We build small assembly cells, lease them out and keep them running ourselves. We need an electric rotary indexing table to turn grippers and fixtures on them.

1. Volume: 1,000 a year. The maker is a precision machining shop that hobs gears and grinds round seats, but can't grind gear teeth or threads.
2. Room: 95 mm wide, 90 deep and 52 from mounting face to tool face, leads excluded. Mass: 0.7 kg at most.
3. Load: up to 7.5 kg and 0.0018 kg m². The tool face takes, one at a time, 107 N pressing, 74 N pulling, or 86 N sideways 34 mm above it (2.9 N m). It must have no free play in tilt.
4. Motion: at least 270° between mechanical end stops; 420°/s; a quarter turn in 0.4 s at full inertia. Torque: 0.22 N m at speed, 0.3 N m peak when slow.
5. Accuracy: repeat within ±0.05° from one side, lost motion within ±0.3°, position read to 0.02°.
6. A clear 11 mm passage through the centre for air tubes and wires.
7. Tools: six M4 screws on a 37 mm circle, a 24.5 mm spigot 1.5 long, and a 3 mm pin on the same circle midway between two screws.
8. Frame: two screws 59 mm apart, centred on the axis, M5 from above or M6 from below; a hollow 15 mm spigot 2 long on the axis; a 3 mm pin 31 mm out, at 45° to the screw line. Our sensor bracket uses two M4 screws 65 mm apart, 14.5 in front of the axis.
9. Our controller gives 24 V, 14 W at most, to stepping or brushless motors. It reads A, B and index as RS-422 at 5 V. There is no other wiring, even for homing.
10. Duty: one index every three seconds, two shifts, indoors and dry, 5 to 40 °C, IP20.
11. A damaged lead must be replaceable with hand tools, with the table on its frame and the drive undisturbed. Without power, a fitter must be able to turn the table by hand.

## Design

**What the loads and the quarter turn ask for**

The side load governs the bearings. It acts 34 mm above a tool face that stands 47 mm up, and the main bearings' middle is at 32, so they see 86 N × 49 mm = 4.2 N m.

For the quarter turn I take 3,000°/s². Ramps to 420°/s last 0.14 s each and cover 59° together; the other 31° take 0.07 s, so the move takes 0.35 s. The load needs 0.0018 × 52.4 rad/s² = 0.094 N m. With at most 0.0000013 × 30² × 52.4 = 0.061 for the drive's own inertia, that makes 0.155 N m, inside the 0.22 N m asked for at speed.

**Fitting a motor around an open centre**

The passage keeps the motor off the axis. A 20 mm square stepper, 48 long, gives 0.045 N m, so it needs a large reduction.

- Standing upright beside the table, motor and shaft are 48 + 15 = 63 mm tall, over the 52 allowed.
- A single belt stage of 30:1 from a 16-tooth pulley of 2 mm pitch needs a wheel 16 × 30 × 2 / π = 306 mm across.
- A worm turns the drive flat and gives 30:1 in one mesh. With the motor in line, the worm and its bearings take 50 mm and the motor 48, which is 98 mm against 95.

So the motor lies behind the table, the worm lies in front, and a 1:1 belt joins them at the right end. Their axes are 48 mm apart, both 15 mm above the base. The body is 80 × 78 × 30 mm.

**Torque through the worm**

420°/s is 70 rpm at the table and 2,100 rpm at the motor. I count on a third of the holding torque there, and estimate that belt and worm pass on 60%: 0.015 × 30 × 0.6 = 0.27 N m, or about 0.23 after bearing drag. Slow, two thirds of holding at 48% gives 0.43, or about 0.40 after drag. At breakaway I expect 0.32.

The peak of 0.3 N m puts 0.3 / 0.01207 = 25 N on the wheel's teeth, and the same thrust on the worm. The worm is case-hardened 16MnCr5 with polished flanks; the wheel is phosphor bronze. The shop can't grind the thread, and I don't count on it to hob a full throat, so the wheel is hobbed as a helical gear and lapped with a copy of the worm, which sinks a short throat 0.015 mm deep. I estimate 380 MPa of contact pressure at the peak, where this bronze should bear about 425. That margin needs a wear test.

Hobbed backlash and lapping leave 0.04 + 2 × 0.015 = 0.07 mm at the pitch circle, which is ±0.17°.

The worm turns in a 695 and a 624 bearing in one bore. A wave spring presses both with 67 N, more than the 25 N thrust, and takes up the difference in expansion between steel shaft and aluminium body. Its threaded holder tightens onto its own head, so nobody sets the preload.

**Braking a load through a worm**

At the worm, the rated load is 0.0018 / 30² = 20 g cm². If the motor side stops sooner than the load, the wheel has to drive the worm, and the mesh may lock. The encoder's magnet holder is therefore a brass flywheel of about 8 g cm², which brings the motor side to about 13.

**A table without tilt play**

One deep-groove ball bearing at the top and one in the floor, 26 mm apart with 0.01 mm of play in each, would let the tool point move about 0.05 mm from side to side. I use a matched back-to-back pair of angular contact bearings, 25 × 37 × 7, ground to give 100 N of preload when clamped. A 6803 in the floor steadies the hub below the wheel.

The 25 mm bore follows from the hub: a 13 mm passage, a ring of M3 threads and a wall on each side of them. The bearing ring stands 0.6 mm off the body, and the flange 0.6 off the hub, so their screws always clamp the bearings and never bottom on metal.

**End stops and homing without a switch**

A hardened pin under the flange runs in a track in the ring between two polyurethane buffers. Contact is at ±157°, and the working travel is 310°. At full speed the rated load brings ½ × 0.0018 × 7.33² = 0.048 J; with the drive behind it I count on about 0.06 J. What the mesh then takes has to be worked out, and the run into each stop tested.

For homing, the table touches a buffer gently and backs off to the encoder's first index. The belt is fitted with the index half a motor turn from the buffer. That is 6° at the table, so the buffer's give can't shift home to the next index.

**What each process asks of the shapes**

The body is 6063 extrusion, because the motor bay runs straight through; 1,000 bodies use about 80 m of profile. The rest is milled from the base, ends and top, and four cross holes are drilled in a jig. In steel, the body's estimated 224 g would become 650 g and use up nearly the whole mass limit.

Ring and flange are turned 6061. The hub is 303 stainless with its three seats ground in one holding. Covers and motor plate are flat laser-cut 5052, which needs no tooling. Motor, bearings, belt, pulleys, spring, grommet and fasteners are bought.

**Leads, belt and hand turning**

Two 3.5 mm leads run behind the motor, under a clamp, and out through a split grommet. The cover's slot is open at its rear edge, so leads with plugs fitted can be laid in. To change one, the covers, clamp and encoder board come off; motor and belt stay.

The worm's pulley has no outer flange, so the belt comes off at the right end once the motor plate is slid forward. A 2.5 mm key through the left cover turns the worm by hand.

**Order of assembly**

The ring's dowel, the floor bearing and the 624 go in first, then the hub with wheel and main pair, then the ring. The worm is screwed into mesh from the left, followed by spring and holder, and the flange is fitted. The motor, complete with plate, flywheel, encoder and leads, slides in from the right. Worm pulley, belt, clamp, covers and the parked lock screw finish it. Before it is parked, the lock screw is tried in the worm's pulley, which is moved along its shaft if the screw's head doesn't sink into the body.

**Check against the brief**

- Maker's limits: met; no tooth or thread is ground.
- Size: met; 86.2 of 95 mm wide over the cover screws, 78 of 90 deep, 47 of 52 high.
- Mass: met by estimate, about 0.6 kg of 0.7; the specification states 600 g.
- 7.5 kg: to be tested with the face loads. Hung upside down it weighs 74 N, the whole pulling rating, so nothing is left for a slide's acceleration. With the table's axis level, its centre must lie well within 3 mm of the axis, since 74 N × 3 mm is already 0.22 N m, and within 39 mm of the tool face, to stay under 2.9 N m. At 0.0018 kg m² such a load must also be slim. Whether these limits suit must be asked of the buyer.
- Face loads: to be tested. Preload removes free play in the unloaded table; whether 100 N is enough under the full side load is unproven, and so is the stiffness. The ball loads have to be worked out first.
- Travel: met, 310° against at least 270°.
- Speed and quarter turn: 0.35 of 0.4 s by calculation; settling to be tested.
- Torque: to be tested. 0.23 against 0.22 N m, and 0.32 against 0.3 at breakaway, are thin margins on estimated friction.
- Repeatability: to be tested. The encoder sits on the motor and can't see belt or mesh errors.
- Lost motion: ±0.17° calculated when new; to be tested. Fixed centres allow no take-up for wear.
- Reading: missed so far, since the encoder's circuit still has to be designed. With 800 counts a turn it would resolve 360 / (800 × 30) = 0.015°; the lost motion of ±0.17° comes on top, so the buyer must say whether 0.02° from one side is enough; if not, the table itself needs an encoder.
- Passage: met, 13 mm for the 11 asked.
- Tool, frame and bracket interfaces: met: six M4 on 37 mm, a 24.5 mm recess and a pin slot; M6 holes 59 mm apart that pass M5, a 15 mm pilot and a pin slot 31 mm out; M4 holes 65 mm apart. Screw heads leave 2 mm of the centring recess free. The flange's M4 holes go through, so a screw more than 6 mm deep can strike the ring. The flange must be held while tool screws are tightened, because the mesh can't take that torque.
- Supply and signals: missed so far. RS-422 and homing are planned for, but the encoder's circuit still has to be designed: a sensor with 800 counts a turn and an index, and an RS-422 driver at 5 V, on a board of 23 × 24.7 mm. The model has only the bare board and its socket. The 14 W must be measured.
- Duty and temperature: to be tested, wheel wear above all.
- IP20: met; the widest opening into the drive is the 6 mm key hole, under the 12.5 mm probe.
- Hand turning: met by the key, 30 turns to one of the table, with the left end reachable and the worm's lock out.
- Lead change: to be tested. It needs both ends and the rear reachable, and the encoder's 10 mm plug has to be worked past the motor's socket in a gap of 4.5 mm.

There is no brake. The worm should hold a load at rest, but vibration can lower the friction it relies on. With the table's axis level, an off-centre load could then turn onto a fitter's hand while the power is off, so the worm has a removable lock: an M2.5 screw, parked in the front of the body. Before reaching for the load, the fitter turns the worm by its key until the pulley's set screw shows in the hole above, which takes at most one turn, or 12° at the table. There he drives the lock screw in.

The pulley is set along its shaft by hand, and the core of its M3 hole can be as small as 2.46 mm. A plain M2.5 end would have no sure room there, so the shop turns the screw's last 2 mm down to 1.8, which leaves (2.46 - 1.8) / 2 = 0.33 mm a side. The end stands 1.2 mm deep in the pulley. A load of 0.22 N m presses on it with 0.22 / 30 / 0.006 = 1.2 N. The head stops the screw 0.7 mm short of the set screw, so it can't bend the shaft once its end is in the hole. If the end misses the hole, it meets the pulley and the head stands out of the body. Forcing it could then bend the shaft, so the fitter backs the screw out, turns the worm a little and tries again. The fitter reaches for the load only when the head is sunk and the key turns the worm no more than a few degrees. The front must be reachable for this, and until the screw is in, only friction holds the load. Whether that is safe enough must be settled with the buyer; if not, a brake must be added. The lock screw goes back to its parking hole before the power returns.

design.py (build123d, millimetres) builds the pieces and their assembly, and ends with product, the parts list, where each made piece names the folder of its shop programs. Its other words: bodies: what moves as one, the first standing still; joins: how the copies of a body hold; joints: a tree, each at 0 in the pose drawn; flexible: thin and springy; stops: copies that meet at the end of a range; couples: gears, screws, belts and cables; springs: their two ends; cables: drawn only; order: each copy with the way it comes from, and how far; show: about six seconds of the product at work; stands: false if it is held, hung or bolted down; mounted: what a wall, door or bench holds; carries: the load of its use; yearly: how many are made in a year; spec: the ratings, loads, sizes and flows of such a product; lead: screwed in along its way; drives: what moves each axis; tools: tool points with their payload. Part 1 of 2:

FILE: design.py
"""Electric rotary table: a stepper drives a hollow flange through a toothed belt and a 30:1 worm set."""
import math

from build123d import *


# Coarse threads: pitch and tap drill; clearance holes
PITCH = {2: 0.4, 2.5: 0.45, 3: 0.5, 4: 0.7, 6: 1}
TAP_DRILL = {2: 1.6, 2.5: 2.05, 3: 2.5, 4: 3.3, 6: 5.2}  # the M6 core also clears an M5 bolt
CLEARANCE = {2: 2.4, 2.5: 2.9, 3: 3.4}
LEAD_IN = 0.3  # chamfer on seats, spigots and shaft ends
PRESS = 0.02  # a dowel's hole is reamed so much under
DOWEL_D, DOWEL_L = 2.5, 6  # ISO 2338

# Ball bearings, shielded and greased for life: bore, outside, width, outside of the inner ring
MAIN_BEARING = (25, 37, 7, 28.8)  # 71805, angular contact; the pair comes ground to 100 N of preload when clamped back to back
LOWER_BEARING = (17, 26, 5, 19.9)  # 6803
WORM_BEARING = (5, 13, 4, 7.6)  # 695, at the worm's left end
PULLEY_BEARING = (4, 13, 5, 6.9)  # 624, at the worm's right end
SEAT_PLAY, SEAT_BOND = 0.01, 0.02  # H7 seats; the gap for retaining compound at the lower bearing and the wheel
SHAFT_OVER = 0.005  # k5 journals
SLIP = 0.01  # g6 journals and pilots

# Body, from the foot of the output axis
BODY_LEFT, BODY_RIGHT = -36.5, 43.5
BODY_FRONT, BODY_REAR = -28, 50
BODY_H, BODY_R = 30, 1.5
AXIS_Z = BODY_H / 2  # worm and motor
LINES_Y, LINE_DEPTH = (10.5, -10.5, -20), 0.25  # fine V lines along the top
MOUNT_X, MOUNT_THREAD, MOUNT_TAPPED = 29.5, 6, 12  # M5 from above or M6 from below
MOUNT_CBORE_D, MOUNT_CBORE_DEPTH = 9, 5.5
ACCESSORY_X, ACCESSORY_Y, ACCESSORY_THREAD, ACCESSORY_TAPPED = 32.5, -14.5, 4, 5
SLOT_W, SLOT_DEPTH = 3, 4  # H8 slots for ISO 2338 pins of 3
BODY_SLOT_R, BODY_SLOT_ANGLE, BODY_SLOT_L = 31, -45, 4.5
PILOT_D, PILOT_DEPTH = 15, 2.5  # H8 pilot underneath
LOWER_Z, LOWER_RELIEF_D = 3, 23.5  # shoulder of the lower bearing
CHAMBER_D, CHAMBER_Z = 34, LOWER_Z + LOWER_BEARING[2]  # gear chamber
BAY_FRONT, BAY_REAR, BAY_H, BAY_R = 20, 46.5, 26, 3.5  # extruded motor bay
RECESS_FRONT, RECESS_H, RECESS_R, RECESS_DEPTH = 6, 25.8, 3.5, 16  # room for the motor plate and the encoder
BELT_POCKET_W, BELT_POCKET_X, PULLEY_POCKET_X = 14.5, 35.5, 29.5
KEY_HOLE_X = 33.5  # a key reaches the worm pulley's set screw through this hole
LOCK_THREAD, LOCK_SCREW_L, LOCK_TAPPED, LOCK_PARK_Z = 2.5, 5, 5.5, 5  # the same hole takes the worm's lock screw, which is parked below it
LOCK_CBORE_D, LOCK_CBORE_DEPTH = 5, 1.8
LOCK_END_D, LOCK_END_L = 1.8, 2  # turned down, to enter the core of the pulley's M3 hole with 0.33 a side

# Covers
COVER_T = 1.52
COVER_THREAD, COVER_SCREW_L, COVER_TAPPED, COVER_INSET = 2, 6, 5.5, 2.3
COVER_SCREWS = ((BODY_FRONT + COVER_INSET, COVER_INSET), (BODY_REAR - COVER_INSET, BODY_H - COVER_INSET))
ACCESS_D = 6  # a key turns the worm by hand through it

# Bearing ring
RING_D, RING_H = 49, 9.9
RING_NIP = 0.6  # its foot stays off the body, so that its screws clamp the outer rings of any matched pair to ISO 492
RING_Z = BODY_H + RING_NIP
RING_LIP_D, RING_LIP_H = 33.5, 1.5
RING_PCD, RING_SCREWS, RING_SCREW_ANGLE = 44, 4, 45
RING_THREAD, RING_SCREW_L, RING_TAPPED = 2.5, 12, 5.5
NOTCH_W, NOTCH_DEPTH, NOTCH_BACK, NOTCH_R = 6, 3, 2.6, 2.5  # back: from the screw inward
RING_DOWEL_X, RING_DOWEL_OUT = 21.5, 2.5  # one dowel clocks the ring to the body
RING_SLOT_L, RING_SLOT_DEPTH = 3.2, 2.6  # the dowel's slot is radial, for the bearings centre the ring
UPPER_MAIN_Z = RING_Z + RING_H - RING_LIP_H - MAIN_BEARING[2]
LOWER_MAIN_Z = UPPER_MAIN_Z - MAIN_BEARING[2]

# End stops: a hardened pin under the flange runs in a track in the ring, between two polyurethane buffers
# A run into one at full speed with the rated inertia brings 0.06 J, which dents the buffer 2 mm at about 100 N.
TRACK_R, TRACK_W, TRACK_DEPTH = 21.5, 3, 1.8
STOP_ANGLE, STOP_L, STOP_OUT = 270, 6, 1.8
TRAVEL, HOMING = 310, 2  # working travel, and the way on to each stop
SWING = TRAVEL / 2 + HOMING
BUFFER_D, BUFFER_L, BUFFER_SUNK, BUFFER_GRIP = 4, 5, 4.9, 0.1
TRACK_HALF = SWING + 2 * math.degrees(math.asin((DOWEL_D + BUFFER_D) / 4 / TRACK_R))
BUFFER_ANGLES = (STOP_ANGLE - TRACK_HALF, STOP_ANGLE + TRACK_HALF)

# Flange
FLANGE_D, FLANGE_T, FLANGE_GAP = 48, 6, 0.5
FLANGE_Z = RING_Z + RING_H + FLANGE_GAP
HEIGHT = FLANGE_Z + FLANGE_T
CENTRING_D, CENTRING_DEPTH, CENTRING_CHAMFER = 24.5, 5, 0.5
THROUGH_D = 13
TOOL_PCD, TOOL_HOLES, TOOL_THREAD = 37, 6, 4
FLANGE_SLOT_ANGLE, FLANGE_SLOT_L = 210, 4
MARK_ANGLE, MARK_D, MARK_DEPTH = 180, 2, 0.6  # origin mark: a drill's point in the middle of the rim
HUB_PCD, HUB_SCREWS, HUB_SCREW_ANGLE = 18.5, 6, 30
HUB_THREAD, HUB_SCREW_L, HUB_TAPPED = 3, 10, 5.5
ABUTMENT_D = 28.5  # bears on the inner rings
BOSS_H = FLANGE_GAP + RING_LIP_H
SPIGOT_H = 2.5  # the flange centres in the upper bearing
SPIGOT_NIP = 0.6  # it stays off the hub, so that its screws clamp the inner rings at any width
DOWEL_IN_HUB = 3
DOWEL_HOLE_DEPTH = DOWEL_L - DOWEL_IN_HUB

# Worm set
# The hob cuts the backlash. A lap of the worm's form then sinks a short throat into the wheel's flanks, so that the polished worm bears on a line.
MODULE, WHEEL_TEETH, PRESSURE_ANGLE, BACKLASH, THROAT_DEPTH = 0.8, 30, 20, 0.04, 0.015
CENTRES, HELIX_ANGLE, WHEEL_SHIFT = 16, 6, 0.45
WORM_Y = -CENTRES
WORM_LEAD = round(math.pi * MODULE / math.cos(math.radians(HELIX_ANGLE)), 3)
WHEEL_PITCH_D = WHEEL_TEETH * WORM_LEAD / math.pi
WHEEL_MEAN_D = WHEEL_PITCH_D + 2 * WHEEL_SHIFT * MODULE
WHEEL_TIP_D, WHEEL_ROOT_D = WHEEL_MEAN_D + 2 * MODULE, WHEEL_MEAN_D - 2.5 * MODULE
WHEEL_LEAD = math.pi * WHEEL_PITCH_D / math.tan(math.radians(HELIX_ANGLE))
WHEEL_FACE, THROAT_BAND, WHEEL_BORE, WHEEL_BOSS_D = 6, 1.6, 17.5, 22.5  # band: the part of the face that holds the throat
WORM_MEAN_D = 2 * CENTRES - WHEEL_MEAN_D  # here thread and groove are equally wide, and the lead angle is 6.4 degrees
WORM_D, WORM_ROOT_D, WORM_L = 8.7, 5.2, 16
WORM_GROOVE_W = round(WORM_LEAD / 2 - (WORM_MEAN_D - WORM_ROOT_D) * math.tan(math.radians(PRESSURE_ANGLE)), 3)  # at the root
WORM_RELIEF_D, WORM_RELIEF_L, WORM_SHAFT_D = 5.1, 4.5, 7  # right of the thread the shaft stays at the relief's size, to pass the wheel
WORM_LEFT_X, WORM_RIGHT_X = -20, 21  # shoulders for the two bearings
WORM_BEARING_X = WORM_LEFT_X - WORM_BEARING[2]
WORM_END_X = WORM_BEARING_X - LEAD_IN
WORM_PASS_D = 10.5  # the body's shoulder clears the inner ring
OVERRIDE_AF, OVERRIDE_DEPTH, OVERRIDE_DRILL, OVERRIDE_DRILLED = 2.5, 3, 2.6, 3.8

# Hub
HUB_TOP_Z = FLANGE_Z - BOSS_H - SPIGOT_H - SPIGOT_NIP
COLLAR_H = 2
COLLAR_Z = LOWER_MAIN_Z - COLLAR_H
WHEEL_SEAT_Z = CHAMBER_Z + 2
KEY_W, KEY_L, KEY_IN_HUB, KEY_IN_WHEEL = 2, 8, 1.2, 1  # DIN 6885 A; retaining compound takes the play out of key and seat
KEY_Z = (AXIS_Z - WHEEL_FACE / 2 + COLLAR_Z) / 2
KEY_FLOOR_R = (WHEEL_BORE - SEAT_BOND) / 2 - KEY_IN_HUB

# Bearing holder, M14 x 0.75, and its wave spring
# The holder is tightened onto its head. The spring then presses the worm's bearings with 67 N at any temperature; the peak torque's thrust is 25 N.
SPRING_D, SPRING_BORE, SPRING_H, SPRING_FREE = 12.5, 9.5, 1.9, 4.6
HOLDER_D, HOLDER_PITCH, HOLDER_CORE, HOLDER_TAPPED, HOLDER_CORE_DEPTH = 14, 0.75, 13.25, 9.2, 10.5
HOLDER_HEAD_D, HOLDER_HEAD_H, HOLDER_SEAT_D, HOLDER_SEAT_DEPTH = 16, 2, 16.4, 2.2
HOLDER_NOSE_D, HOLDER_NOSE_L, HOLDER_RELIEF_L, HOLDER_AF = 12.8, 2.6, 1.5, 6
HOLDER_CHAMFER = (HOLDER_D - HOLDER_NOSE_D) / 2
HEX_PILOT = 0.1  # a broach's pilot hole is so much over the flats
HOLDER_X = BODY_LEFT + HOLDER_SEAT_DEPTH - HOLDER_HEAD_H
HOLDER_L = WORM_BEARING_X - SPRING_H - HOLDER_X

# Belt and pulleys, round-tooth 2 mm
BELT_PITCH, BELT_W, BELT_TEETH, PULLEY_TEETH = 2, 4, 64, 16
BELT_BACK, BELT_LAND = 0.376, 0.254  # outside and inside the pitch line
BELT_TOOTH = ((0.216, 0.706), (0.481, 0.471), (0.68, 0))
BELT_CENTRES = (BELT_TEETH - PULLEY_TEETH) * BELT_PITCH / 2
PULLEY_PITCH_R = PULLEY_TEETH * BELT_PITCH / (2 * math.pi)
PULLEY_GROOVE = (0.75, 1.3, 1.12, 0.5)  # depth, mouth, bottom, corner
PULLEY_D, PULLEY_HUB_L, PULLEY_FLANGE_T, PULLEY_FACE = 13, 5, 0.8, 4.8
PULLEY_L = PULLEY_HUB_L + 2 * PULLEY_FLANGE_T + PULLEY_FACE
PULLEY_X = KEY_HOLE_X - PULLEY_HUB_L / 2
BELT_X = PULLEY_X + PULLEY_HUB_L + PULLEY_FLANGE_T + PULLEY_FACE / 2
SET_SCREW_D, SET_SCREW_L = 3, 3  # short, so that the lock screw's end finds room in the worm pulley's hole
SHAFT_D, SHAFT_FLAT = 4, 1.5  # motor shaft and the worm's pulley seat; flat: from the axis

# Stepper, NEMA 8
MOTOR_S, MOTOR_L, MOTOR_CHAMFER, MOTOR_FRONT_CAP, MOTOR_REAR_CAP = 20, 48, 2, 5, 6
MOTOR_SCREW_PITCH, MOTOR_THREAD, MOTOR_TAPPED, MOTOR_REAR_TAPPED = 16, 2, 2.5, 4
MOTOR_PILOT_D, MOTOR_PILOT_H, MOTOR_SHAFT_L, MOTOR_TAIL_L, MOTOR_FLAT_L = 15, 1.5, 15, 7, 12
ROTOR_D = 10
MOTOR_X, MOTOR_Y = BODY_RIGHT - RECESS_DEPTH, WORM_Y + BELT_CENTRES
MOTOR_BACK_X = MOTOR_X - MOTOR_L
MOTOR_HOLES = [(u * MOTOR_SCREW_PITCH / 2, v * MOTOR_SCREW_PITCH / 2) for u in (-1, 1) for v in (-1, 1)]
ENCODER_HOLES = (MOTOR_HOLES[0], MOTOR_HOLES[3])

# Motor plate, from the motor's axis
PLATE_T, PLATE_H, PLATE_FRONT, PLATE_REAR, PLATE_R = 3.04, 24.4, -22.5, 12.5, 3
PLATE_NOTCH_X, PLATE_NOTCH_H, PLATE_NOTCH_R = 10, 11, 1  # the cables and their plugs pass here
PLATE_PILOT_D = MOTOR_PILOT_D + 0.2
PLATE_SCREWS, PLATE_THREAD, PLATE_SCREW_L, PLATE_TAPPED = ((-17, -7.5), (-17, 7.5)), 3, 8, 7
PLATE_SLIDE = 2.4  # the motor slides 1.2 forward to take the belt, and up to 0.5 back to set 4 N a strand
MOTOR_SCREW_L = 5

# Encoder, from the motor's axis
MAGNET_D, MAGNET_T, GLUE = 6, 2.5, 0.04
CUP_D, CUP_L, CUP_BORE_L, CUP_VENT_D = 18, 9.5, 6.5, 3  # the magnet's holder is a flywheel of 8 g cm2
CUP_X = MOTOR_BACK_X - MOTOR_TAIL_L + CUP_BORE_L
STANDOFF_AF, STANDOFF_L, STANDOFF_STUD, STANDOFF_TAPPED = 3, 12, 3, 4
BOARD_T, BOARD_H, BOARD_FRONT, BOARD_REAR, BOARD_R, BOARD_HOLE_D = 1.6, 23, -10.7, 14, 2, 2.2
BOARD_SCREW_L = 5
BOARD_FACE_X = MOTOR_BACK_X - STANDOFF_L
ENCODER_SOCKET_AT = (11.7, -4.8)
ENCODER_WAYS, MOTOR_WAYS = 8, 4  # JST SH, 1 mm pitch
SOCKET_T, SOCKET_H, SOCKET_WALL, SOCKET_FLOOR, PLUG_OUT = 2.9, 4.25, 0.45, 1.25, 2
PLUG_GRIP = 0.02  # a side
MOTOR_SOCKET_OUT = 0.6  # its foot on the motor's rear cap

# Cables, clamp and grommet
CABLE_D, CABLE_PITCH, CABLE_Y, CABLE_END_X = 3.5, 4, 44.7, 69.5
CLAMP_X, CLAMP_W, CLAMP_T, CLAMP_L, CLAMP_R = 36, 6, 5.5, 17, 1
CLAMP_NOTCH_W, CLAMP_NOTCH_DEPTH = 7.8, 3  # squeezes the jackets by 0.5 against the rear wall
CLAMP_SCREW_PITCH, CLAMP_THREAD, CLAMP_SCREW_L, CLAMP_CSK_D = 12.4, 2, 8, 4.5
GROMMET_NECK, GROMMET_RIM, GROMMET_LIP, GROMMET_SLIT = 5, 7, 1.2, 0.1  # split, so that it closes round finished leads
GROMMET_WAY_W, GROMMET_WAY_R = 3.8, 0.5  # the leads enter the cover's slot from its rear edge
GROMMET_ROOM_W, GROMMET_ROOM_DEPTH = 7.6, 1.6

# Screw heads: diameter, height, key
CAP_HEAD = {2: (3.8, 2, 1.5), 3: (5.5, 3, 2.5)}  # ISO 4762
BUTTON_HEAD = (4.7, 1.4, 1.5)  # ISO 7380 M2.5
PAN_HEAD = (4, 1.6, 2.2)  # ISO 7045 M2, the last is the cross recess
CSK_KEY = 1.3  # ISO 10642 M2

ON_BASE = (Align.CENTER, Align.CENTER, Align.MIN)
HANGING = (Align.CENTER, Align.CENTER, Align.MAX)


def polar(radius, angle):
    return radius * math.cos(math.radians(angle)), radius * math.sin(math.radians(angle))


def bolt_circle(pcd, count, start=0):
    return [polar(pcd / 2, start + k * 360 / count) for k in range(count)]


def chamfered(corners):
    """An outline of (radius, z) from corners (diameter, z) or (diameter, z, chamfer)."""
    points = [Vector(c[0] / 2, c[1]) for c in corners]
    outline = []
    for k, (corner, p) in enumerate(zip(corners, points)):
        beside = (points[k - 1], points[(k + 1) % len(points)])
        outline += [p + (q - p).normalized() * corner[2] for q in beside] if len(corner) > 2 else [p]
    return [(p.X, p.Y) for p in outline]


def half_section(corners):
    """The sketch that a turned piece is revolved from."""
    with BuildSketch(Plane.XZ) as section:
        with BuildLine():
            Polyline(chamfered(corners), close=True)
        make_face()
    return section.sketch


def drilled_depth(thread, depth):
    return depth + 1.5 * PITCH[thread] + 0.1


def tapped_hole(thread, depth):
    CounterBoreHole(TAP_DRILL[thread] / 2, thread / 2, depth, drilled_depth(thread, depth))


def bore(diameter, depth, lead_in=0):
    """A flat-bottomed bore, sunk from the current locations."""
    Cylinder(diameter / 2, depth, align=HANGING, mode=Mode.SUBTRACT)
    if lead_in:
        Cone(diameter / 2, diameter / 2 + lead_in, lead_in, align=HANGING, mode=Mode.SUBTRACT)


def dowel_hole(diameter, depth):
    """Reamed to depth, with the drilled end below it."""
    bore(diameter, depth)
    bore(DOWEL_D - 0.1, depth + 0.5)


def end_face(x, outward):
    """A plane across the body whose sketch axes are the product's y and z, or -y and z on the left."""
    return Plane((x, 0, 0), x_dir=(0, outward, 0), z_dir=(outward, 0, 0))


def make_body():
    right, left = end_face(BODY_RIGHT, 1), end_face(BODY_LEFT, -1)
    top, base = Plane.XY.offset(BODY_H), Plane((0, 0, 0), x_dir=(1, 0, 0), z_dir=(0, 0, -1))
    with BuildPart() as body:
        # the extrusion, with its motor bay
        with BuildSketch(right):
            with Locations(((BODY_FRONT + BODY_REAR) / 2, AXIS_Z)):
                RectangleRounded(BODY_REAR - BODY_FRONT, BODY_H, BODY_R)
            with Locations(((BAY_FRONT + BAY_REAR) / 2, AXIS_Z)):
                RectangleRounded(BAY_REAR - BAY_FRONT, BAY_H, BAY_R, mode=Mode.SUBTRACT)
            with Locations(*[(y, BODY_H) for y in LINES_Y]):
                RegularPolygon(LINE_DEPTH, 4, mode=Mode.SUBTRACT)
        extrude(amount=BODY_LEFT - BODY_RIGHT)

        # both ends: a recess beside the bay, and the cover screws
        for end, way in ((right, 1), (left, -1)):
            with BuildSketch(end):
                with Locations((way * (RECESS_FRONT + MOTOR_Y) / 2, AXIS_Z)):
                    RectangleRounded(MOTOR_Y - RECESS_FRONT, RECESS_H, RECESS_R)
            extrude(amount=-RECESS_DEPTH, mode=Mode.SUBTRACT)
            with Locations(end), Locations(*[(way * y, z) for y, z in COVER_SCREWS]):
                tapped_hole(COVER_THREAD, COVER_TAPPED)

        # right end: belt, pulley, grommet, and the motor plate's screws
        with BuildSketch(right):
            with Locations(((WORM_Y + MOTOR_Y) / 2, AXIS_Z)):
                SlotCenterToCenter(BELT_CENTRES, BELT_POCKET_W)
        extrude(amount=BELT_POCKET_X - BODY_RIGHT, mode=Mode.SUBTRACT)
        with Locations(right), Locations((WORM_Y, AXIS_Z)):
            bore(BELT_POCKET_W, BODY_RIGHT - PULLEY_POCKET_X)
        with BuildSketch(right):
            with Locations((CABLE_Y, AXIS_Z)):
                SlotCenterToCenter(CABLE_PITCH, GROMMET_ROOM_W, rotation=90)
        extrude(amount=-GROMMET_ROOM_DEPTH, mode=Mode.SUBTRACT)
        with Locations(end_face(MOTOR_X, 1)), Locations(*[(MOTOR_Y + u, AXIS_Z + v) for u, v in PLATE_SCREWS]):
            tapped_hole(PLATE_THREAD, PLATE_TAPPED)

        # left end: one bore for both worm bearings, and the holder's thread and seat
        with Locations(left), Locations((-WORM_Y, AXIS_Z)):
            bore(WORM_PASS_D, BODY_RIGHT - BODY_LEFT)
            bore(WORM_BEARING[1] + SEAT_PLAY, WORM_RIGHT_X + PULLEY_BEARING[2] - BODY_LEFT)
            bore(HOLDER_CORE, HOLDER_CORE_DEPTH)
            bore(HOLDER_D, HOLDER_TAPPED)
            bore(HOLDER_SEAT_D, HOLDER_SEAT_DEPTH, LEAD_IN)

        # output axis: main seat, gear chamber, lower seat, pilot
        with Locations(top):
            bore(MAIN_BEARING[1] + SEAT_PLAY, BODY_H - LOWER_MAIN_Z, LEAD_IN)
            bore(CHAMBER_D, BODY_H - CHAMBER_Z)
            bore(LOWER_RELIEF_D, BODY_H - PILOT_DEPTH)
        with Locations((0, 0, CHAMBER_Z)):
            bore(LOWER_BEARING[1] + SEAT_BOND, LOWER_BEARING[2], LEAD_IN)
        with Locations(base):
            bore(PILOT_D, PILOT_DEPTH, LEAD_IN)

        # top and base: ring screws and dowel, mounting holes, locating slots
        with Locations(top):
            with Locations(*bolt_circle(RING_PCD, RING_SCREWS, RING_SCREW_ANGLE)):
                tapped_hole(RING_THREAD, RING_TAPPED)
            with Locations((RING_DOWEL_X, 0)):
                dowel_hole(DOWEL_D - PRESS, DOWEL_L - RING_DOWEL_OUT)
            with Locations((-ACCESSORY_X, ACCESSORY_Y), (ACCESSORY_X, ACCESSORY_Y)):
                tapped_hole(ACCESSORY_THREAD, ACCESSORY_TAPPED)
            with GridLocations(2 * MOUNT_X, 0, 2, 1):
                CounterBoreHole(TAP_DRILL[MOUNT_THREAD] / 2, MOUNT_CBORE_D / 2, MOUNT_CBORE_DEPTH, BODY_H)
        with Locations(base), GridLocations(2 * MOUNT_X, 0, 2, 1):
            bore(MOUNT_THREAD, MOUNT_TAPPED)
        with BuildSketch(Plane.XY, Plane.XY.offset(BODY_H - SLOT_DEPTH)):
            with PolarLocations(BODY_SLOT_R, 1, BODY_SLOT_ANGLE):
                SlotOverall(BODY_SLOT_L, SLOT_W)
        extrude(amount=SLOT_DEPTH, mode=Mode.SUBTRACT)

        # front: key hole, tapped through for the lock screw, and the screw's parking hole; rear: the cable clamp's screws
        with Locations(*[Plane((KEY_HOLE_X, BODY_FRONT, z), z_dir=(0, -1, 0)) for z in (AXIS_Z, LOCK_PARK_Z)]):
            bore(LOCK_CBORE_D, LOCK_CBORE_DEPTH)
        with Locations(Plane((KEY_HOLE_X, BODY_FRONT, AXIS_Z), z_dir=(0, -1, 0))):
            bore(LOCK_THREAD, WORM_Y - BODY_FRONT)
        with Locations(Plane((KEY_HOLE_X, BODY_FRONT + LOCK_CBORE_DEPTH, LOCK_PARK_Z), z_dir=(0, -1, 0))):
            tapped_hole(LOCK_THREAD, LOCK_TAPPED)
        with Locations(*[Plane((CLAMP_X, BODY_REAR, AXIS_Z + k * CLAMP_SCREW_PITCH / 2), z_dir=(0, 1, 0)) for k in (-1, 1)]):
            bore(CLEARANCE[CLAMP_THREAD], BODY_REAR - CABLE_Y, (CLAMP_CSK_D - CLEARANCE[CLAMP_THREAD]) / 2)
    return body.part


def cover_blank():
    """Seen from the right: x is the product's y, y its z."""
    with BuildSketch() as blank:
        with Locations(((BODY_FRONT + BODY_REAR) / 2, AXIS_Z)):
            RectangleRounded(BODY_REAR - BODY_FRONT, BODY_H, BODY_R)
        with Locations(*COVER_SCREWS):
            Circle(CLEARANCE[COVER_THREAD] / 2, mode=Mode.SUBTRACT)
    return blank.sketch


def make_left_cover():
    with BuildPart() as cover:
        extrude(cover_blank(), amount=COVER_T)
        with Locations((WORM_Y, AXIS_Z)):
            Hole(ACCESS_D / 2)
    return cover.part


def make_right_cover():
    with BuildPart() as cover:
        extrude(cover_blank(), amount=COVER_T)
        with BuildSketch():
            with Locations((CABLE_Y, AXIS_Z)):
                SlotCenterToCenter(CABLE_PITCH, GROMMET_NECK, rotation=90)
                Rectangle(BODY_REAR - CABLE_Y, GROMMET_WAY_W, align=(Align.MIN, Align.CENTER))
        extrude(amount=COVER_T, mode=Mode.SUBTRACT)
        fillet(cover.edges().filter_by(Axis.Z).group_by(Axis.X)[-1].sort_by_distance((BODY_REAR, AXIS_Z, 0))[:2], GROMMET_WAY_R)
    return cover.part


def make_bearing_ring():
    seat_d, seat_h = MAIN_BEARING[1] + SEAT_PLAY, RING_H - RING_LIP_H
    with BuildPart() as ring:
        revolve(half_section([(seat_d, 0, LEAD_IN), (RING_D, 0, LEAD_IN), (RING_D, RING_H, LEAD_IN), (RING_LIP_D, RING_H, LEAD_IN),
                              (RING_LIP_D, seat_h), (seat_d, seat_h)]), Axis.Z)
        # notches for the screw heads, open to the rim
        with BuildSketch(Plane.XY.offset(RING_H)):
            with PolarLocations(RING_PCD / 2 - NOTCH_BACK + NOTCH_W, RING_SCREWS, RING_SCREW_ANGLE):
                RectangleRounded(2 * NOTCH_W, NOTCH_W, NOTCH_R)
        extrude(amount=-NOTCH_DEPTH, mode=Mode.SUBTRACT)
        with PolarLocations(RING_PCD / 2, RING_SCREWS, RING_SCREW_ANGLE):
            Hole(CLEARANCE[RING_THREAD] / 2)
        # the stop track, with a buffer's pocket at each end
        with BuildSketch(Plane.XY.offset(RING_H)):
            with BuildLine(mode=Mode.PRIVATE) as track:
                CenterArc((0, 0), TRACK_R, STOP_ANGLE - TRACK_HALF, 2 * TRACK_HALF)
            SlotArc(track.edge(), TRACK_W)
        extrude(amount=-TRACK_DEPTH, mode=Mode.SUBTRACT)
        with Locations(*[(*polar(TRACK_R, angle), RING_H) for angle in BUFFER_ANGLES]):
            bore(BUFFER_D - BUFFER_GRIP, BUFFER_SUNK)
        # from below: the slot for the body's dowel
        with BuildSketch():
            with Locations((RING_DOWEL_X, 0)):
                SlotOverall(RING_SLOT_L, DOWEL_D + PRESS)
        extrude(amount=RING_SLOT_DEPTH, mode=Mode.SUBTRACT)
    return ring.part


def make_stop_buffer():
    with BuildPart() as buffer:
        Cylinder(BUFFER_D / 2, BUFFER_L, align=ON_BASE)
    return buffer.part


def make_flange():
    """Its underside lies on z = 0."""
    spigot_d, low, floor = MAIN_BEARING[0] - SLIP, -BOSS_H - SPIGOT_H, FLANGE_T - CENTRING_DEPTH
    with BuildPart() as flange:
        revolve(half_section([(THROUGH_D, low, LEAD_IN), (spigot_d, low, LEAD_IN), (spigot_d, -BOSS_H), (ABUTMENT_D, -BOSS_H), (ABUTMENT_D, 0),
                              (FLANGE_D, 0, LEAD_IN), (FLANGE_D, FLANGE_T, LEAD_IN), (CENTRING_D, FLANGE_T, CENTRING_CHAMFER),
                              (CENTRING_D, floor), (THROUGH_D, floor)]), Axis.Z)
        with PolarLocations(TOOL_PCD / 2, TOOL_HOLES):
            Hole(TOOL_THREAD / 2)
        with PolarLocations(HUB_PCD / 2, HUB_SCREWS, HUB_SCREW_ANGLE):
            Hole(CLEARANCE[HUB_THREAD] / 2)
        with BuildSketch(Plane.XY.offset(FLANGE_T)):
            with PolarLocations(TOOL_PCD / 2, 1, FLANGE_SLOT_ANGLE):
                SlotOverall(FLANGE_SLOT_L, SLOT_W)
        extrude(amount=-SLOT_DEPTH, mode=Mode.SUBTRACT)
        with Locations(Plane((*polar(FLANGE_D / 2, MARK_ANGLE), FLANGE_T / 2), z_dir=(*polar(1, MARK_ANGLE), 0))):
            Cone(0, MARK_D / 2, MARK_DEPTH, align=HANGING, mode=Mode.SUBTRACT)
        # from below: the hub's dowel slips in, the stop pin is pressed
        with Locations(Plane((HUB_PCD / 2, 0, low), z_dir=(0, 0, -1))):
            dowel_hole(DOWEL_D + PRESS, DOWEL_HOLE_DEPTH)
        with Locations(Plane((*polar(TRACK_R, STOP_ANGLE), 0), z_dir=(0, 0, -1))):
            dowel_hole(DOWEL_D - PRESS, STOP_L - STOP_OUT)
    return flange.part


def make_hub():
    """Its lower end lies on z = 0."""
    foot_d, wheel_d, journal_d = LOWER_BEARING[0] - SLIP, WHEEL_BORE - SEAT_BOND, MAIN_BEARING[0] - SLIP
    step, collar, top = WHEEL_SEAT_Z - LOWER_Z, COLLAR_Z - LOWER_Z, HUB_TOP_Z - LOWER_Z
    with BuildPart() as hub:
        revolve(half_section([(THROUGH_D, 0, LEAD_IN), (foot_d, 0, LEAD_IN), (foot_d, step), (wheel_d, step + 1), (wheel_d, collar),
                              (ABUTMENT_D, collar, LEAD_IN), (ABUTMENT_D, collar + COLLAR_H), (journal_d, collar + COLLAR_H),
                              (journal_d, top, LEAD_IN), (THROUGH_D, top, LEAD_IN)]), Axis.Z)
        with Locations((0, 0, top)):
            with PolarLocations(HUB_PCD / 2, HUB_SCREWS, HUB_SCREW_ANGLE):
                tapped_hole(HUB_THREAD, HUB_TAPPED)
            with Locations((HUB_PCD / 2, 0)):
                dowel_hole(DOWEL_D - PRESS, DOWEL_IN_HUB)
        with BuildSketch(Plane.YZ.offset(KEY_FLOOR_R)):
            with Locations((0, KEY_Z - LOWER_Z)):
                SlotOverall(KEY_L, KEY_W, rotation=90)
        extrude(amount=KEY_W, mode=Mode.SUBTRACT)
    return hub.part


def wheel_flank(r, z, side):
    """The angle from a tooth's middle to a flank: the hobbed involute, less what the lap takes where it meets it."""
    pitch_r, helix = WHEEL_PITCH_D / 2, math.radians(HELIX_ANGLE)
    pressure = math.atan(math.tan(math.radians(PRESSURE_ANGLE)) / math.cos(helix))
    base_r, slope = pitch_r * math.cos(pressure), math.tan(pressure)
    roll = math.acos(base_r / r)
    worm_r = CENTRES - pitch_r - base_r * (math.tan(roll) - slope) * math.sin(pressure)
    gap = (math.hypot(worm_r, z) - worm_r) * slope + side * (WORM_LEAD * math.atan(z / worm_r) / math.tau - z * math.tan(helix))
    half_tooth = WORM_LEAD / 4 + WHEEL_SHIFT * MODULE * slope - BACKLASH / 2 - max(THROAT_DEPTH - gap, 0)
    return side * math.degrees(half_tooth / pitch_r + slope - pressure - math.tan(roll) + roll)


def wheel_section(z):
    """The teeth across the axis; at z = 0 one of them lies on +x."""
    root_r, tip_r, step = WHEEL_ROOT_D / 2, WHEEL_TIP_D / 2, 360 / WHEEL_TEETH
    radii = [root_r + (tip_r - root_r) * (k / 4) ** 1.5 for k in range(5)]
    with BuildSketch(Plane.XY.offset(z)) as section:
        with BuildLine():
            for k in range(WHEEL_TEETH):
                middle = k * step + 360 * z / WHEEL_LEAD
                rising, falling = ([polar(r, middle + wheel_flank(r, z, side)) for r in radii] for side in (-1, 1))
                Spline(*rising)
                ThreePointArc(rising[-1], polar(tip_r, middle), falling[-1])
                Spline(*falling[::-1])
                ThreePointArc(falling[0], polar(root_r, middle + step / 2), polar(root_r, middle + step + wheel_flank(root_r, z, -1)))
        make_face()
    return section.sketch


def make_worm_wheel():
    """The middle of its teeth lies on z = 0."""
    half, high = WHEEL_FACE / 2, COLLAR_Z - AXIS_Z
    bottom, *throat, top = (wheel_section(z) for z in (-half, *(k * THROAT_BAND / 4 for k in range(-2, 3)), half))
    with BuildPart() as wheel:
        loft([bottom, throat[0]])
        loft(throat)
        loft([throat[-1], top])
        Cylinder(WHEEL_BOSS_D / 2, high, align=ON_BASE)
        with Locations((0, 0, high)):
            bore(WHEEL_BORE, high + half, LEAD_IN)
            Box(WHEEL_BORE / 2 + KEY_IN_WHEEL, KEY_W, high + half, align=(Align.MIN, Align.CENTER, Align.MAX), mode=Mode.SUBTRACT)
    return wheel.part


def worm_corners():
    """The turned blank from its left end to its right; z is the product's x."""
    journal, seat_d, end = WORM_BEARING[0] + SHAFT_OVER, SHAFT_D - SLIP, PULLEY_X + PULLEY_L
    half, ramp, relief = WORM_L / 2, (WORM_D - WORM_RELIEF_D) / 2, WORM_L / 2 + WORM_RELIEF_L
    return [(0, WORM_END_X), (journal, WORM_END_X, LEAD_IN), (journal, WORM_LEFT_X), (WORM_SHAFT_D, WORM_LEFT_X),
            (WORM_SHAFT_D, -relief), (WORM_RELIEF_D, -relief), (WORM_RELIEF_D, -half), (WORM_D, ramp - half),
            (WORM_D, half - ramp), (WORM_RELIEF_D, half), (WORM_RELIEF_D, WORM_RIGHT_X), (seat_d, WORM_RIGHT_X), (seat_d, end, LEAD_IN), (0, end)]


def make_worm():
    """One start, right hand; at z = 0 the thread's crest points along +x, at the wheel."""
    root_r, out_r = WORM_ROOT_D / 2, WORM_D / 2 + 0.2
    mouth = WORM_GROOVE_W / 2 + (out_r - root_r) * math.tan(math.radians(PRESSURE_ANGLE))
    with BuildPart() as groove:
        with BuildLine():
            Helix(WORM_LEAD, WORM_LEAD, root_r)
        with BuildSketch(Plane.XZ):
            Polygon((root_r, -WORM_GROOVE_W / 2), (out_r, -mouth), (out_r, mouth), (root_r, WORM_GROOVE_W / 2), align=None)
        sweep(is_frenet=True)
    turns = math.ceil(WORM_L / 2 / WORM_LEAD)
    with BuildPart() as worm:
        revolve(half_section(worm_corners()), Axis.Z)
        for k in range(-turns, turns):
            with Locations(Location((0, 0, (k + 0.25) * WORM_LEAD), (0, 0, -90))):
                add(groove.part, mode=Mode.SUBTRACT)
        # flat for the pulley's set screw
        with Locations((-SHAFT_FLAT, 0, PULLEY_X + LEAD_IN)):
            Box(SHAFT_D, SHAFT_D, PULLEY_L, align=(Align.MAX, Align.CENTER, Align.MIN), mode=Mode.SUBTRACT)
        # socket for an ISO 2936 key of 2.5
        with Locations(Plane((0, 0, WORM_END_X), z_dir=(0, 0, -1))):
            bore(OVERRIDE_DRILL, OVERRIDE_DRILLED, LEAD_IN)
        with BuildSketch(Plane.XY.offset(WORM_END_X)):
            RegularPolygon(OVERRIDE_AF / 2, 6, major_radius=False)
        extrude(amount=OVERRIDE_DEPTH, mode=Mode.SUBTRACT)
    return worm.part


def make_bearing_holder():
    """Its head seats in the body and its nose carries the spring; an ISO 2936 key of 6 tightens it."""
    pilot, start, neck = HOLDER_AF + HEX_PILOT, HOLDER_HEAD_H + HOLDER_RELIEF_L, HOLDER_L - HOLDER_NOSE_L
    with BuildPart() as holder:
        revolve(half_section([(pilot, 0), (HOLDER_HEAD_D, 0, LEAD_IN), (HOLDER_HEAD_D, HOLDER_HEAD_H), (HOLDER_NOSE_D, HOLDER_HEAD_H),
                              (HOLDER_NOSE_D, start), (HOLDER_D, start), (HOLDER_D, neck - HOLDER_CHAMFER), (HOLDER_NOSE_D, neck),
                              (HOLDER_NOSE_D, HOLDER_L, LEAD_IN), (pilot, HOLDER_L)]), Axis.Z)
        with BuildSketch():
            RegularPolygon(HOLDER_AF / 2, 6, major_radius=False)
        extrude(amount=HOLDER_L, mode=Mode.SUBTRACT)
    return holder.part


def plate_corners():
    """The motor plate's outline, anticlockwise: x, y and corner radius."""
    half, notch = PLATE_H / 2, PLATE_NOTCH_H / 2
    return [(PLATE_FRONT, -half, PLATE_R), (PLATE_REAR, -half, PLATE_R), (PLATE_REAR, -notch, PLATE_NOTCH_R), (PLATE_NOTCH_X, -notch, PLATE_NOTCH_R),
            (PLATE_NOTCH_X, notch, PLATE_NOTCH_R), (PLATE_REAR, notch, PLATE_NOTCH_R), (PLATE_REAR, half, PLATE_R), (PLATE_FRONT, half, PLATE_R)]


def make_motor_plate():
    with BuildPart() as plate:
        with BuildSketch() as blank:
            Polygon(*[(x, y) for x, y, _ in plate_corners()], align=None)
            for x, y, radius in plate_corners():
                fillet(blank.vertices().sort_by_distance((x, y, 0))[0], radius)
            with Locations(*PLATE_SCREWS):
                SlotCenterToCenter(PLATE_SLIDE, CLEARANCE[PLATE_THREAD], mode=Mode.SUBTRACT)
        extrude(amount=PLATE_T)
        Hole(PLATE_PILOT_D / 2)
        with Locations(*MOTOR_HOLES):
            Hole(CLEARANCE[MOTOR_THREAD] / 2)
    return plate.part


def make_magnet_holder():
    """The motor's rear shaft enters at z = 0, the magnet at the far end; both are bonded."""
    shaft, pocket, floor = SHAFT_D + GLUE, MAGNET_D + GLUE, CUP_L - MAGNET_T
    with BuildPart() as cup:
        revolve(half_section([(shaft, 0, LEAD_IN), (CUP_D, 0, LEAD_IN), (CUP_D, CUP_L, LEAD_IN), (pocket, CUP_L, LEAD_IN), (pocket, floor),
                              (CUP_VENT_D, floor), (CUP_VENT_D, CUP_BORE_L), (shaft, CUP_BORE_L)]), Axis.Z)
    return cup.part


def make_encoder_board():
    """The sensor chip lies on the origin and faces the magnet."""
    with BuildPart() as board:
        with BuildSketch():
            with Locations(((BOARD_FRONT + BOARD_REAR) / 2, 0)):
                RectangleRounded(BOARD_REAR - BOARD_FRONT, BOARD_H, BOARD_R)
        extrude(amount=BOARD_T)
        with Locations(*ENCODER_HOLES):
            Hole(BOARD_HOLE_D / 2)
    return board.part


def make_cable_clamp():
    """Its feet lie on z = 0, against the rear wall; the cables run along y."""
    with BuildPart() as clamp:
        with BuildSketch():
            RectangleRounded(CLAMP_L, CLAMP_W, CLAMP_R)
        extrude(amount=-CLAMP_T)
        Box(CLAMP_NOTCH_W, CLAMP_W, CLAMP_NOTCH_DEPTH, align=HANGING, mode=Mode.SUBTRACT)
        with GridLocations(CLAMP_SCREW_PITCH, 0, 2, 1):
            Hole(CLAMP_THREAD / 2)
    return clamp.part


# Bought parts

def make_inner_ring(bearing):
    d, outside, width, land = bearing
    edge = width / 25
    with BuildPart() as ring:
        revolve(half_section([(d, 0, edge), (land, 0), (land, width), (d, width, edge)]), Axis.Z)
        with Locations((0, 0, width / 2)):
            Torus((outside + d) / 4, (outside - d) / 8 + SLIP, mode=Mode.SUBTRACT)
    return ring.part


def make_outer_ring(bearing):
    d, outside, width, land = bearing
    edge, shield, gap = width / 25, outside - (land - d), land + 0.4
    with BuildPart() as ring:
        revolve(half_section([(shield, 0), (outside, 0, edge), (outside, width, edge), (shield, width),
                              (shield, width - edge), (gap, width - edge), (gap, edge), (shield, edge)]), Axis.Z)
        with Locations((0, 0, width / 2)):
            Torus((outside + d) / 4, (outside - d) / 8)
    return ring.part


def make_wave_spring():
    with BuildPart() as spring:
        Cylinder(SPRING_D / 2, SPRING_H, align=ON_BASE)
        Hole(SPRING_BORE / 2)
    return spring.part


def make_key():
    with BuildPart() as key:
        with BuildSketch():
            SlotOverall(KEY_L, KEY_W)
        extrude(amount=KEY_W)
        chamfer(key.edges().group_by(Axis.Z)[0] + key.edges().group_by(Axis.Z)[-1], 0.2)
    return key.part


def motor_section():
    with BuildSketch() as section:
        Rectangle(MOTOR_S, MOTOR_S)
        chamfer(section.vertices(), MOTOR_CHAMFER)
    return section.sketch


def make_motor_front_cap():
    with BuildPart() as cap:
        extrude(motor_section(), amount=-MOTOR_FRONT_CAP)
        Cylinder(MOTOR_PILOT_D / 2, MOTOR_PILOT_H, align=ON_BASE)
        Hole(SHAFT_D / 2 + 0.05)
        with Locations(*MOTOR_HOLES):
            bore(MOTOR_THREAD, MOTOR_TAPPED)
    return cap.part


def make_motor_stator():
    with BuildPart() as stator:
        extrude(Pos(0, 0, -MOTOR_FRONT_CAP) * motor_section(), amount=MOTOR_FRONT_CAP + MOTOR_REAR_CAP - MOTOR_L)
        Hole(ROTOR_D / 2 + 0.15)
    return stator.part


def make_motor_rear_cap():
    with BuildPart() as cap:
        extrude(Pos(0, 0, -MOTOR_L) * motor_section(), amount=MOTOR_REAR_CAP)
        with Locations((MOTOR_S / 2, 0, -MOTOR_L)):
            Box(MOTOR_SOCKET_OUT, MOTOR_WAYS + 2, SOCKET_H, align=(Align.MIN, Align.CENTER, Align.MIN))
        with Locations((0, 0, -MOTOR_L)):
            Hole(SHAFT_D / 2 + 0.05)
        with Locations(*[Plane((x, y, -MOTOR_L), z_dir=(0, 0, -1)) for x, y in ENCODER_HOLES]):
            bore(MOTOR_THREAD, MOTOR_REAR_TAPPED)
    return cap.part


def make_motor_rotor():
    tail, back, front = -MOTOR_L - MOTOR_TAIL_L, MOTOR_REAR_CAP - MOTOR_L + 0.2, -MOTOR_FRONT_CAP - 0.2
    with BuildPart() as rotor:
        revolve(half_section([(0, tail), (SHAFT_D, tail, LEAD_IN), (SHAFT_D, back), (ROTOR_D, back), (ROTOR_D, front), (SHAFT_D, front),
                              (SHAFT_D, MOTOR_SHAFT_L, LEAD_IN), (0, MOTOR_SHAFT_L)]), Axis.Z)
        with Locations((-SHAFT_FLAT, 0, MOTOR_SHAFT_L)):
            Box(SHAFT_D, SHAFT_D, MOTOR_FLAT_L, align=(Align.MAX, Align.CENTER, Align.MAX), mode=Mode.SUBTRACT)
    return rotor.part


def make_pulley(outer_flange):
    """The motor's pulley guides the belt; the worm's is open at its end, so that the belt slips on and off in its pocket."""
    depth, mouth, bottom, corner = PULLEY_GROOVE
    tip_r = PULLEY_PITCH_R - BELT_LAND
    with BuildSketch() as groove:
        Polygon((0.3, mouth / 2), (-depth, bottom / 2), (-depth, -bottom / 2), (0.3, -mouth / 2), align=None)
        fillet(groove.vertices().sort_by(Axis.X)[:2], corner)
    with BuildPart() as pulley:
        Cylinder(PULLEY_D / 2, PULLEY_HUB_L + PULLEY_FLANGE_T, align=ON_BASE)
        with BuildSketch(Plane.XY.offset(PULLEY_HUB_L + PULLEY_FLANGE_T)):
            Circle(tip_r)
            with PolarLocations(tip_r, PULLEY_TEETH, 180 / PULLEY_TEETH):
                add(groove.sketch, mode=Mode.SUBTRACT)
        extrude(amount=PULLEY_FACE)
        if outer_flange:
            with Locations((0, 0, PULLEY_L)):
                Cylinder(PULLEY_D / 2, PULLEY_FLANGE_T, align=HANGING)
        Hole(SHAFT_D / 2)
        with Locations(Plane((-PULLEY_D / 2, 0, PULLEY_HUB_L / 2), z_dir=(-1, 0, 0))):
            bore(SET_SCREW_D, PULLEY_D / 2)
    return pulley.part


def belt_point(along, out):
    """So far along the pitch line from the top of the worm's pulley, and so far outside it."""
    lap = BELT_TEETH * BELT_PITCH / 2
    if along >= lap:
        x, y = belt_point(along - lap, out)
        return BELT_CENTRES - x, -y
    if along < BELT_CENTRES:
        return along, PULLEY_PITCH_R + out
    x, y = polar(PULLEY_PITCH_R + out, 90 - math.degrees((along - BELT_CENTRES) / PULLEY_PITCH_R))
    return BELT_CENTRES + x, y


def make_belt():
    half = [(u, -BELT_LAND - depth) for u, depth in BELT_TOOTH]
    tooth = [(-u, out) for u, out in half[::-1]] + half
    with BuildPart() as belt:
        with BuildSketch():
            with Locations((BELT_CENTRES / 2, 0)):
                SlotCenterToCenter(BELT_CENTRES, 2 * (PULLEY_PITCH_R + BELT_BACK))
            inside = [belt_point((k + 0.5) * BELT_PITCH + u, out) for k in range(BELT_TEETH) for u, out in tooth]
            Polygon(*inside[::-1], align=None, mode=Mode.SUBTRACT)
        extrude(amount=BELT_W / 2, both=True)
    return belt.part


def socket_mouth(ways, wall=SOCKET_WALL):
    """The keyed opening of a socket: a plug goes in one way round."""
    with BuildSketch() as mouth:
        Rectangle(SOCKET_T - 2 * wall, ways + 2 - 2 * wall)
        chamfer(mouth.vertices().group_by(Axis.X)[0], SOCKET_WALL)
    return mouth.sketch


def make_socket(ways):
    with BuildPart() as socket:
        Box(SOCKET_T, ways + 2, SOCKET_H, align=ON_BASE)
        extrude(Pos(0, 0, SOCKET_FLOOR) * socket_mouth(ways), amount=SOCKET_H, mode=Mode.SUBTRACT)
    return socket.part


def make_plug(ways):
    """Drawn as it sits in its socket."""
    with BuildPart() as plug:
        extrude(Pos(0, 0, SOCKET_FLOOR) * socket_mouth(ways, SOCKET_WALL - PLUG_GRIP), amount=SOCKET_H - SOCKET_FLOOR)
        with Locations((0, 0, SOCKET_H)):
            Box(SOCKET_T, ways + 2, PLUG_OUT, align=ON_BASE)
    return plug.part


def make_grommet():
    """The cover lies between z = 0 and its thickness."""
    with BuildPart() as grommet:
        with BuildSketch(Plane.XY.offset(-GROMMET_LIP), Plane.XY.offset(COVER_T)):
            SlotCenterToCenter(CABLE_PITCH, GROMMET_RIM, rotation=90)
        extrude(amount=GROMMET_LIP)
        fillet(grommet.edges().group_by(Axis.Z)[0] + grommet.edges().group_by(Axis.Z)[-1], GROMMET_LIP / 2)
        with BuildSketch():
            SlotCenterToCenter(CABLE_PITCH, GROMMET_NECK, rotation=90)
        extrude(amount=COVER_T)
        with GridLocations(0, CABLE_PITCH, 1, 2):
            Hole(CABLE_D / 2)
        with Locations((0, -CABLE_PITCH / 2, 0)):
            Box(GROMMET_SLIT, CABLE_PITCH + GROMMET_RIM, GROMMET_RIM, align=(Align.CENTER, Align.MIN, Align.CENTER), mode=Mode.SUBTRACT)
    return grommet.part


def make_standoff():
    with BuildPart() as standoff:
        with BuildSketch():
            RegularPolygon(STANDOFF_AF / 2, 6, major_radius=False)
        extrude(amount=STANDOFF_L)
        Cylinder(MOTOR_THREAD / 2, STANDOFF_STUD, align=HANGING)
        with Locations((0, 0, STANDOFF_L)):
            bore(MOTOR_THREAD, STANDOFF_TAPPED)
    return standoff.part


def make_pin(diameter, length):
    """Dowels, and the magnet."""
    with BuildPart() as pin:
        Cylinder(diameter / 2, length, align=ON_BASE)
        chamfer(pin.edges().filter_by(GeomType.CIRCLE), 0.2)
    return pin.part


def key_socket(top, across, depth):
    with BuildSketch(Plane.XY.offset(top)) as hexagon:
        RegularPolygon(across / 2, 6, major_radius=False)
    extrude(hexagon.sketch, amount=-depth, mode=Mode.SUBTRACT)


def make_cap_screw(d, length):
    head_d, head_h, key = CAP_HEAD[d]
    with BuildPart() as screw:
        revolve(half_section([(0, -length), (d, -length, 0.12 * d), (d, 0), (head_d, 0), (head_d, head_h, 0.08 * d), (0, head_h)]), Axis.Z)
        key_socket(head_h, key, 0.55 * head_h)
    return screw.part


def domed_screw(d, length, head_d, head_h, rim):
    """A shank under a head with a straight rim and a round top."""
    with BuildSketch(Plane.XZ) as section:
        with BuildLine():
            Polyline((0.3 * head_d, head_h), (0, head_h), (0, -length), (0.38 * d, -length), (d / 2, 0.12 * d - length), (d / 2, 0), (head_d / 2, 0), (head_d / 2, rim))
            RadiusArc((head_d / 2, rim), (0.3 * head_d, head_h), -0.4 * head_d)
        make_face()
    return section.sketch


def make_button_screw(d, length):
    head_d, head_h, key = BUTTON_HEAD
    with BuildPart() as screw:
        revolve(domed_screw(d, length, head_d, head_h, 0.15 * head_h), Axis.Z)
        key_socket(head_h, key, 0.6 * head_h)
    return screw.part


def make_lock_screw():
    """A button screw whose end is turned down."""
    blank, end, outside = make_button_screw(LOCK_THREAD, LOCK_SCREW_L), -LOCK_SCREW_L, LOCK_THREAD + 1
    with BuildPart() as screw:
        add(blank)
        revolve(half_section([(LOCK_END_D - 2 * LEAD_IN, end), (outside, end), (outside, end + LOCK_END_L), (LOCK_END_D, end + LOCK_END_L),
                              (LOCK_END_D, end + LEAD_IN)]), Axis.Z, mode=Mode.SUBTRACT)
    return screw.part


def make_pan_screw(d, length):
    head_d, head_h, cross = PAN_HEAD
    with BuildPart() as screw:
        revolve(domed_screw(d, length, head_d, head_h, 0.45 * head_h), Axis.Z)
        with Locations((0, 0, head_h)), PolarLocations(0, 2, 0, 180):
            Box(cross, cross / 4, 0.6 * head_h, align=HANGING, mode=Mode.SUBTRACT)
    return screw.part


def make_countersunk_screw(d, length):
    with BuildPart() as screw:
        revolve(half_section([(0, -length), (d, -length, 0.1 * d), (d, (d - CLAMP_CSK_D) / 2), (CLAMP_CSK_D, 0), (0, 0)]), Axis.Z)
        key_socket(0, CSK_KEY, 0.4 * d)
    return screw.part


def make_set_screw(d, length):
    with BuildPart() as screw:
        revolve(half_section([(0, -length), (d, -length, 0.12 * d), (d, 0), (0, 0)]), Axis.Z)
        key_socket(0, d / 2, 0.45 * d)
    return screw.part

# Turns that point a piece's z to the right (its x to the rear), to the left, to the front and to the rear
RIGHTWARD, LEFTWARD, FORWARD, REARWARD = (90, 90, 0), (90, -90, 0), (90, 0, 0), (-90, 0, 90)
MOTOR_SOCKET_Y = MOTOR_Y + MOTOR_S / 2 + MOTOR_SOCKET_OUT + SOCKET_T / 2
ENCODER_SOCKET_Y, ENCODER_SOCKET_Z = MOTOR_Y + ENCODER_SOCKET_AT[0], AXIS_Z + ENCODER_SOCKET_AT[1]

if __name__ == "__main__":
    main_outer, main_inner = make_outer_ring(MAIN_BEARING), make_inner_ring(MAIN_BEARING)
    dowel, stop_buffer = make_pin(DOWEL_D, DOWEL_L), make_stop_buffer()
    set_screw, standoff = make_set_screw(SET_SCREW_D, SET_SCREW_L), make_standoff()
    ring_screw, flange_screw = make_button_screw(RING_THREAD, RING_SCREW_L), make_cap_screw(HUB_THREAD, HUB_SCREW_L)
    motor_screw, plate_screw = make_cap_screw(MOTOR_THREAD, MOTOR_SCREW_L), make_cap_screw(PLATE_THREAD, PLATE_SCREW_L)
    cover_screw, board_screw = make_pan_screw(COVER_THREAD, COVER_SCREW_L), make_pan_screw(MOTOR_THREAD, BOARD_SCREW_L)
    clamp_screw = make_countersunk_screw(CLAMP_THREAD, CLAMP_SCREW_L)
    cover_faces = ((BODY_LEFT - COVER_T, LEFTWARD), (BODY_RIGHT + COVER_T, RIGHTWARD))

    assembly = Compound(children=[
        Location((0, 0, 0)) * make_body(),  # Body-1
        Location((BODY_LEFT - COVER_T, 0, 0), RIGHTWARD) * make_left_cover(),  # Left cover-1
        Location((BODY_RIGHT, 0, 0), RIGHTWARD) * make_right_cover(),  # Right cover-1
        *[Location((x, y, z), way) * cover_screw for x, way in cover_faces for y, z in COVER_SCREWS],  # Cover screw
        Location((0, 0, RING_Z)) * make_bearing_ring(),  # Bearing ring-1
        *[Location((x, y, RING_Z + RING_H - NOTCH_DEPTH)) * ring_screw for x, y in bolt_circle(RING_PCD, RING_SCREWS, RING_SCREW_ANGLE)],  # Ring screw
        Location((RING_DOWEL_X, 0, BODY_H + RING_DOWEL_OUT - DOWEL_L)) * dowel,  # Ring dowel-1
        *[Location((*polar(TRACK_R, angle), RING_Z + RING_H - BUFFER_SUNK)) * stop_buffer for angle in BUFFER_ANGLES],  # Stop buffer
        *[Location((0, 0, z)) * main_outer for z in (LOWER_MAIN_Z, UPPER_MAIN_Z)],  # Main bearing outer ring
        *[Location((0, 0, z)) * main_inner for z in (LOWER_MAIN_Z, UPPER_MAIN_Z)],  # Main bearing inner ring
        Location((0, 0, LOWER_Z)) * make_outer_ring(LOWER_BEARING),  # Lower bearing outer ring-1
        Location((0, 0, LOWER_Z)) * make_inner_ring(LOWER_BEARING),  # Lower bearing inner ring-1
        Location((0, 0, FLANGE_Z)) * make_flange(),  # Flange-1
        *[Location((x, y, HEIGHT - CENTRING_DEPTH)) * flange_screw for x, y in bolt_circle(HUB_PCD, HUB_SCREWS, HUB_SCREW_ANGLE)],  # Flange screw
        Location((HUB_PCD / 2, 0, HUB_TOP_Z - DOWEL_IN_HUB)) * dowel,  # Flange dowel-1
        Location((*polar(TRACK_R, STOP_ANGLE), FLANGE_Z - STOP_OUT)) * make_pin(DOWEL_D, STOP_L),  # Stop pin-1
        Location((0, 0, LOWER_Z)) * make_hub(),  # Hub-1
        Location((0, 0, AXIS_Z)) * make_worm_wheel(),  # Worm wheel-1
        Location((KEY_FLOOR_R, 0, KEY_Z), (0, 90, 0)) * make_key(),  # Wheel key-1
        Location((0, WORM_Y, AXIS_Z), RIGHTWARD) * make_worm(),  # Worm-1
        Location((WORM_BEARING_X, WORM_Y, AXIS_Z), RIGHTWARD) * make_outer_ring(WORM_BEARING),  # Worm bearing outer ring-1
        Location((WORM_BEARING_X, WORM_Y, AXIS_Z), RIGHTWARD) * make_inner_ring(WORM_BEARING),  # Worm bearing inner ring-1
        Location((WORM_RIGHT_X, WORM_Y, AXIS_Z), RIGHTWARD) * make_outer_ring(PULLEY_BEARING),  # Pulley bearing outer ring-1
        Location((WORM_RIGHT_X, WORM_Y, AXIS_Z), RIGHTWARD) * make_inner_ring(PULLEY_BEARING),  # Pulley bearing inner ring-1
        Location((HOLDER_X + HOLDER_L, WORM_Y, AXIS_Z), RIGHTWARD) * make_wave_spring(),  # Wave spring-1
        Location((HOLDER_X, WORM_Y, AXIS_Z), RIGHTWARD) * make_bearing_holder(),  # Bearing holder-1
        Location((PULLEY_X, WORM_Y, AXIS_Z), RIGHTWARD) * make_pulley(outer_flange=False),  # Worm pulley-1
        Location((PULLEY_X, MOTOR_Y, AXIS_Z), RIGHTWARD) * make_pulley(outer_flange=True),  # Motor pulley-1
        *[Location((KEY_HOLE_X, y - SHAFT_FLAT - SET_SCREW_L, AXIS_Z), FORWARD) * set_screw for y in (WORM_Y, MOTOR_Y)],  # Set screw
        Location((BELT_X, WORM_Y, AXIS_Z), RIGHTWARD) * make_belt(),  # Belt-1
        Location((MOTOR_X, MOTOR_Y, AXIS_Z), RIGHTWARD) * make_motor_plate(),  # Motor plate-1
        *[Location((MOTOR_X + PLATE_T, MOTOR_Y + u, AXIS_Z + v), RIGHTWARD) * plate_screw for u, v in PLATE_SCREWS],  # Plate screw
        Location((MOTOR_X, MOTOR_Y, AXIS_Z), RIGHTWARD) * make_motor_front_cap(),  # Motor front cap-1
        Location((MOTOR_X, MOTOR_Y, AXIS_Z), RIGHTWARD) * make_motor_stator(),  # Motor stator-1
        Location((MOTOR_X, MOTOR_Y, AXIS_Z), RIGHTWARD) * make_motor_rear_cap(),  # Motor rear cap-1
        Location((MOTOR_X, MOTOR_Y, AXIS_Z), RIGHTWARD) * make_motor_rotor(),  # Motor rotor-1
        Location((MOTOR_BACK_X, MOTOR_SOCKET_Y, AXIS_Z), RIGHTWARD) * make_socket(MOTOR_WAYS),  # Motor socket-1
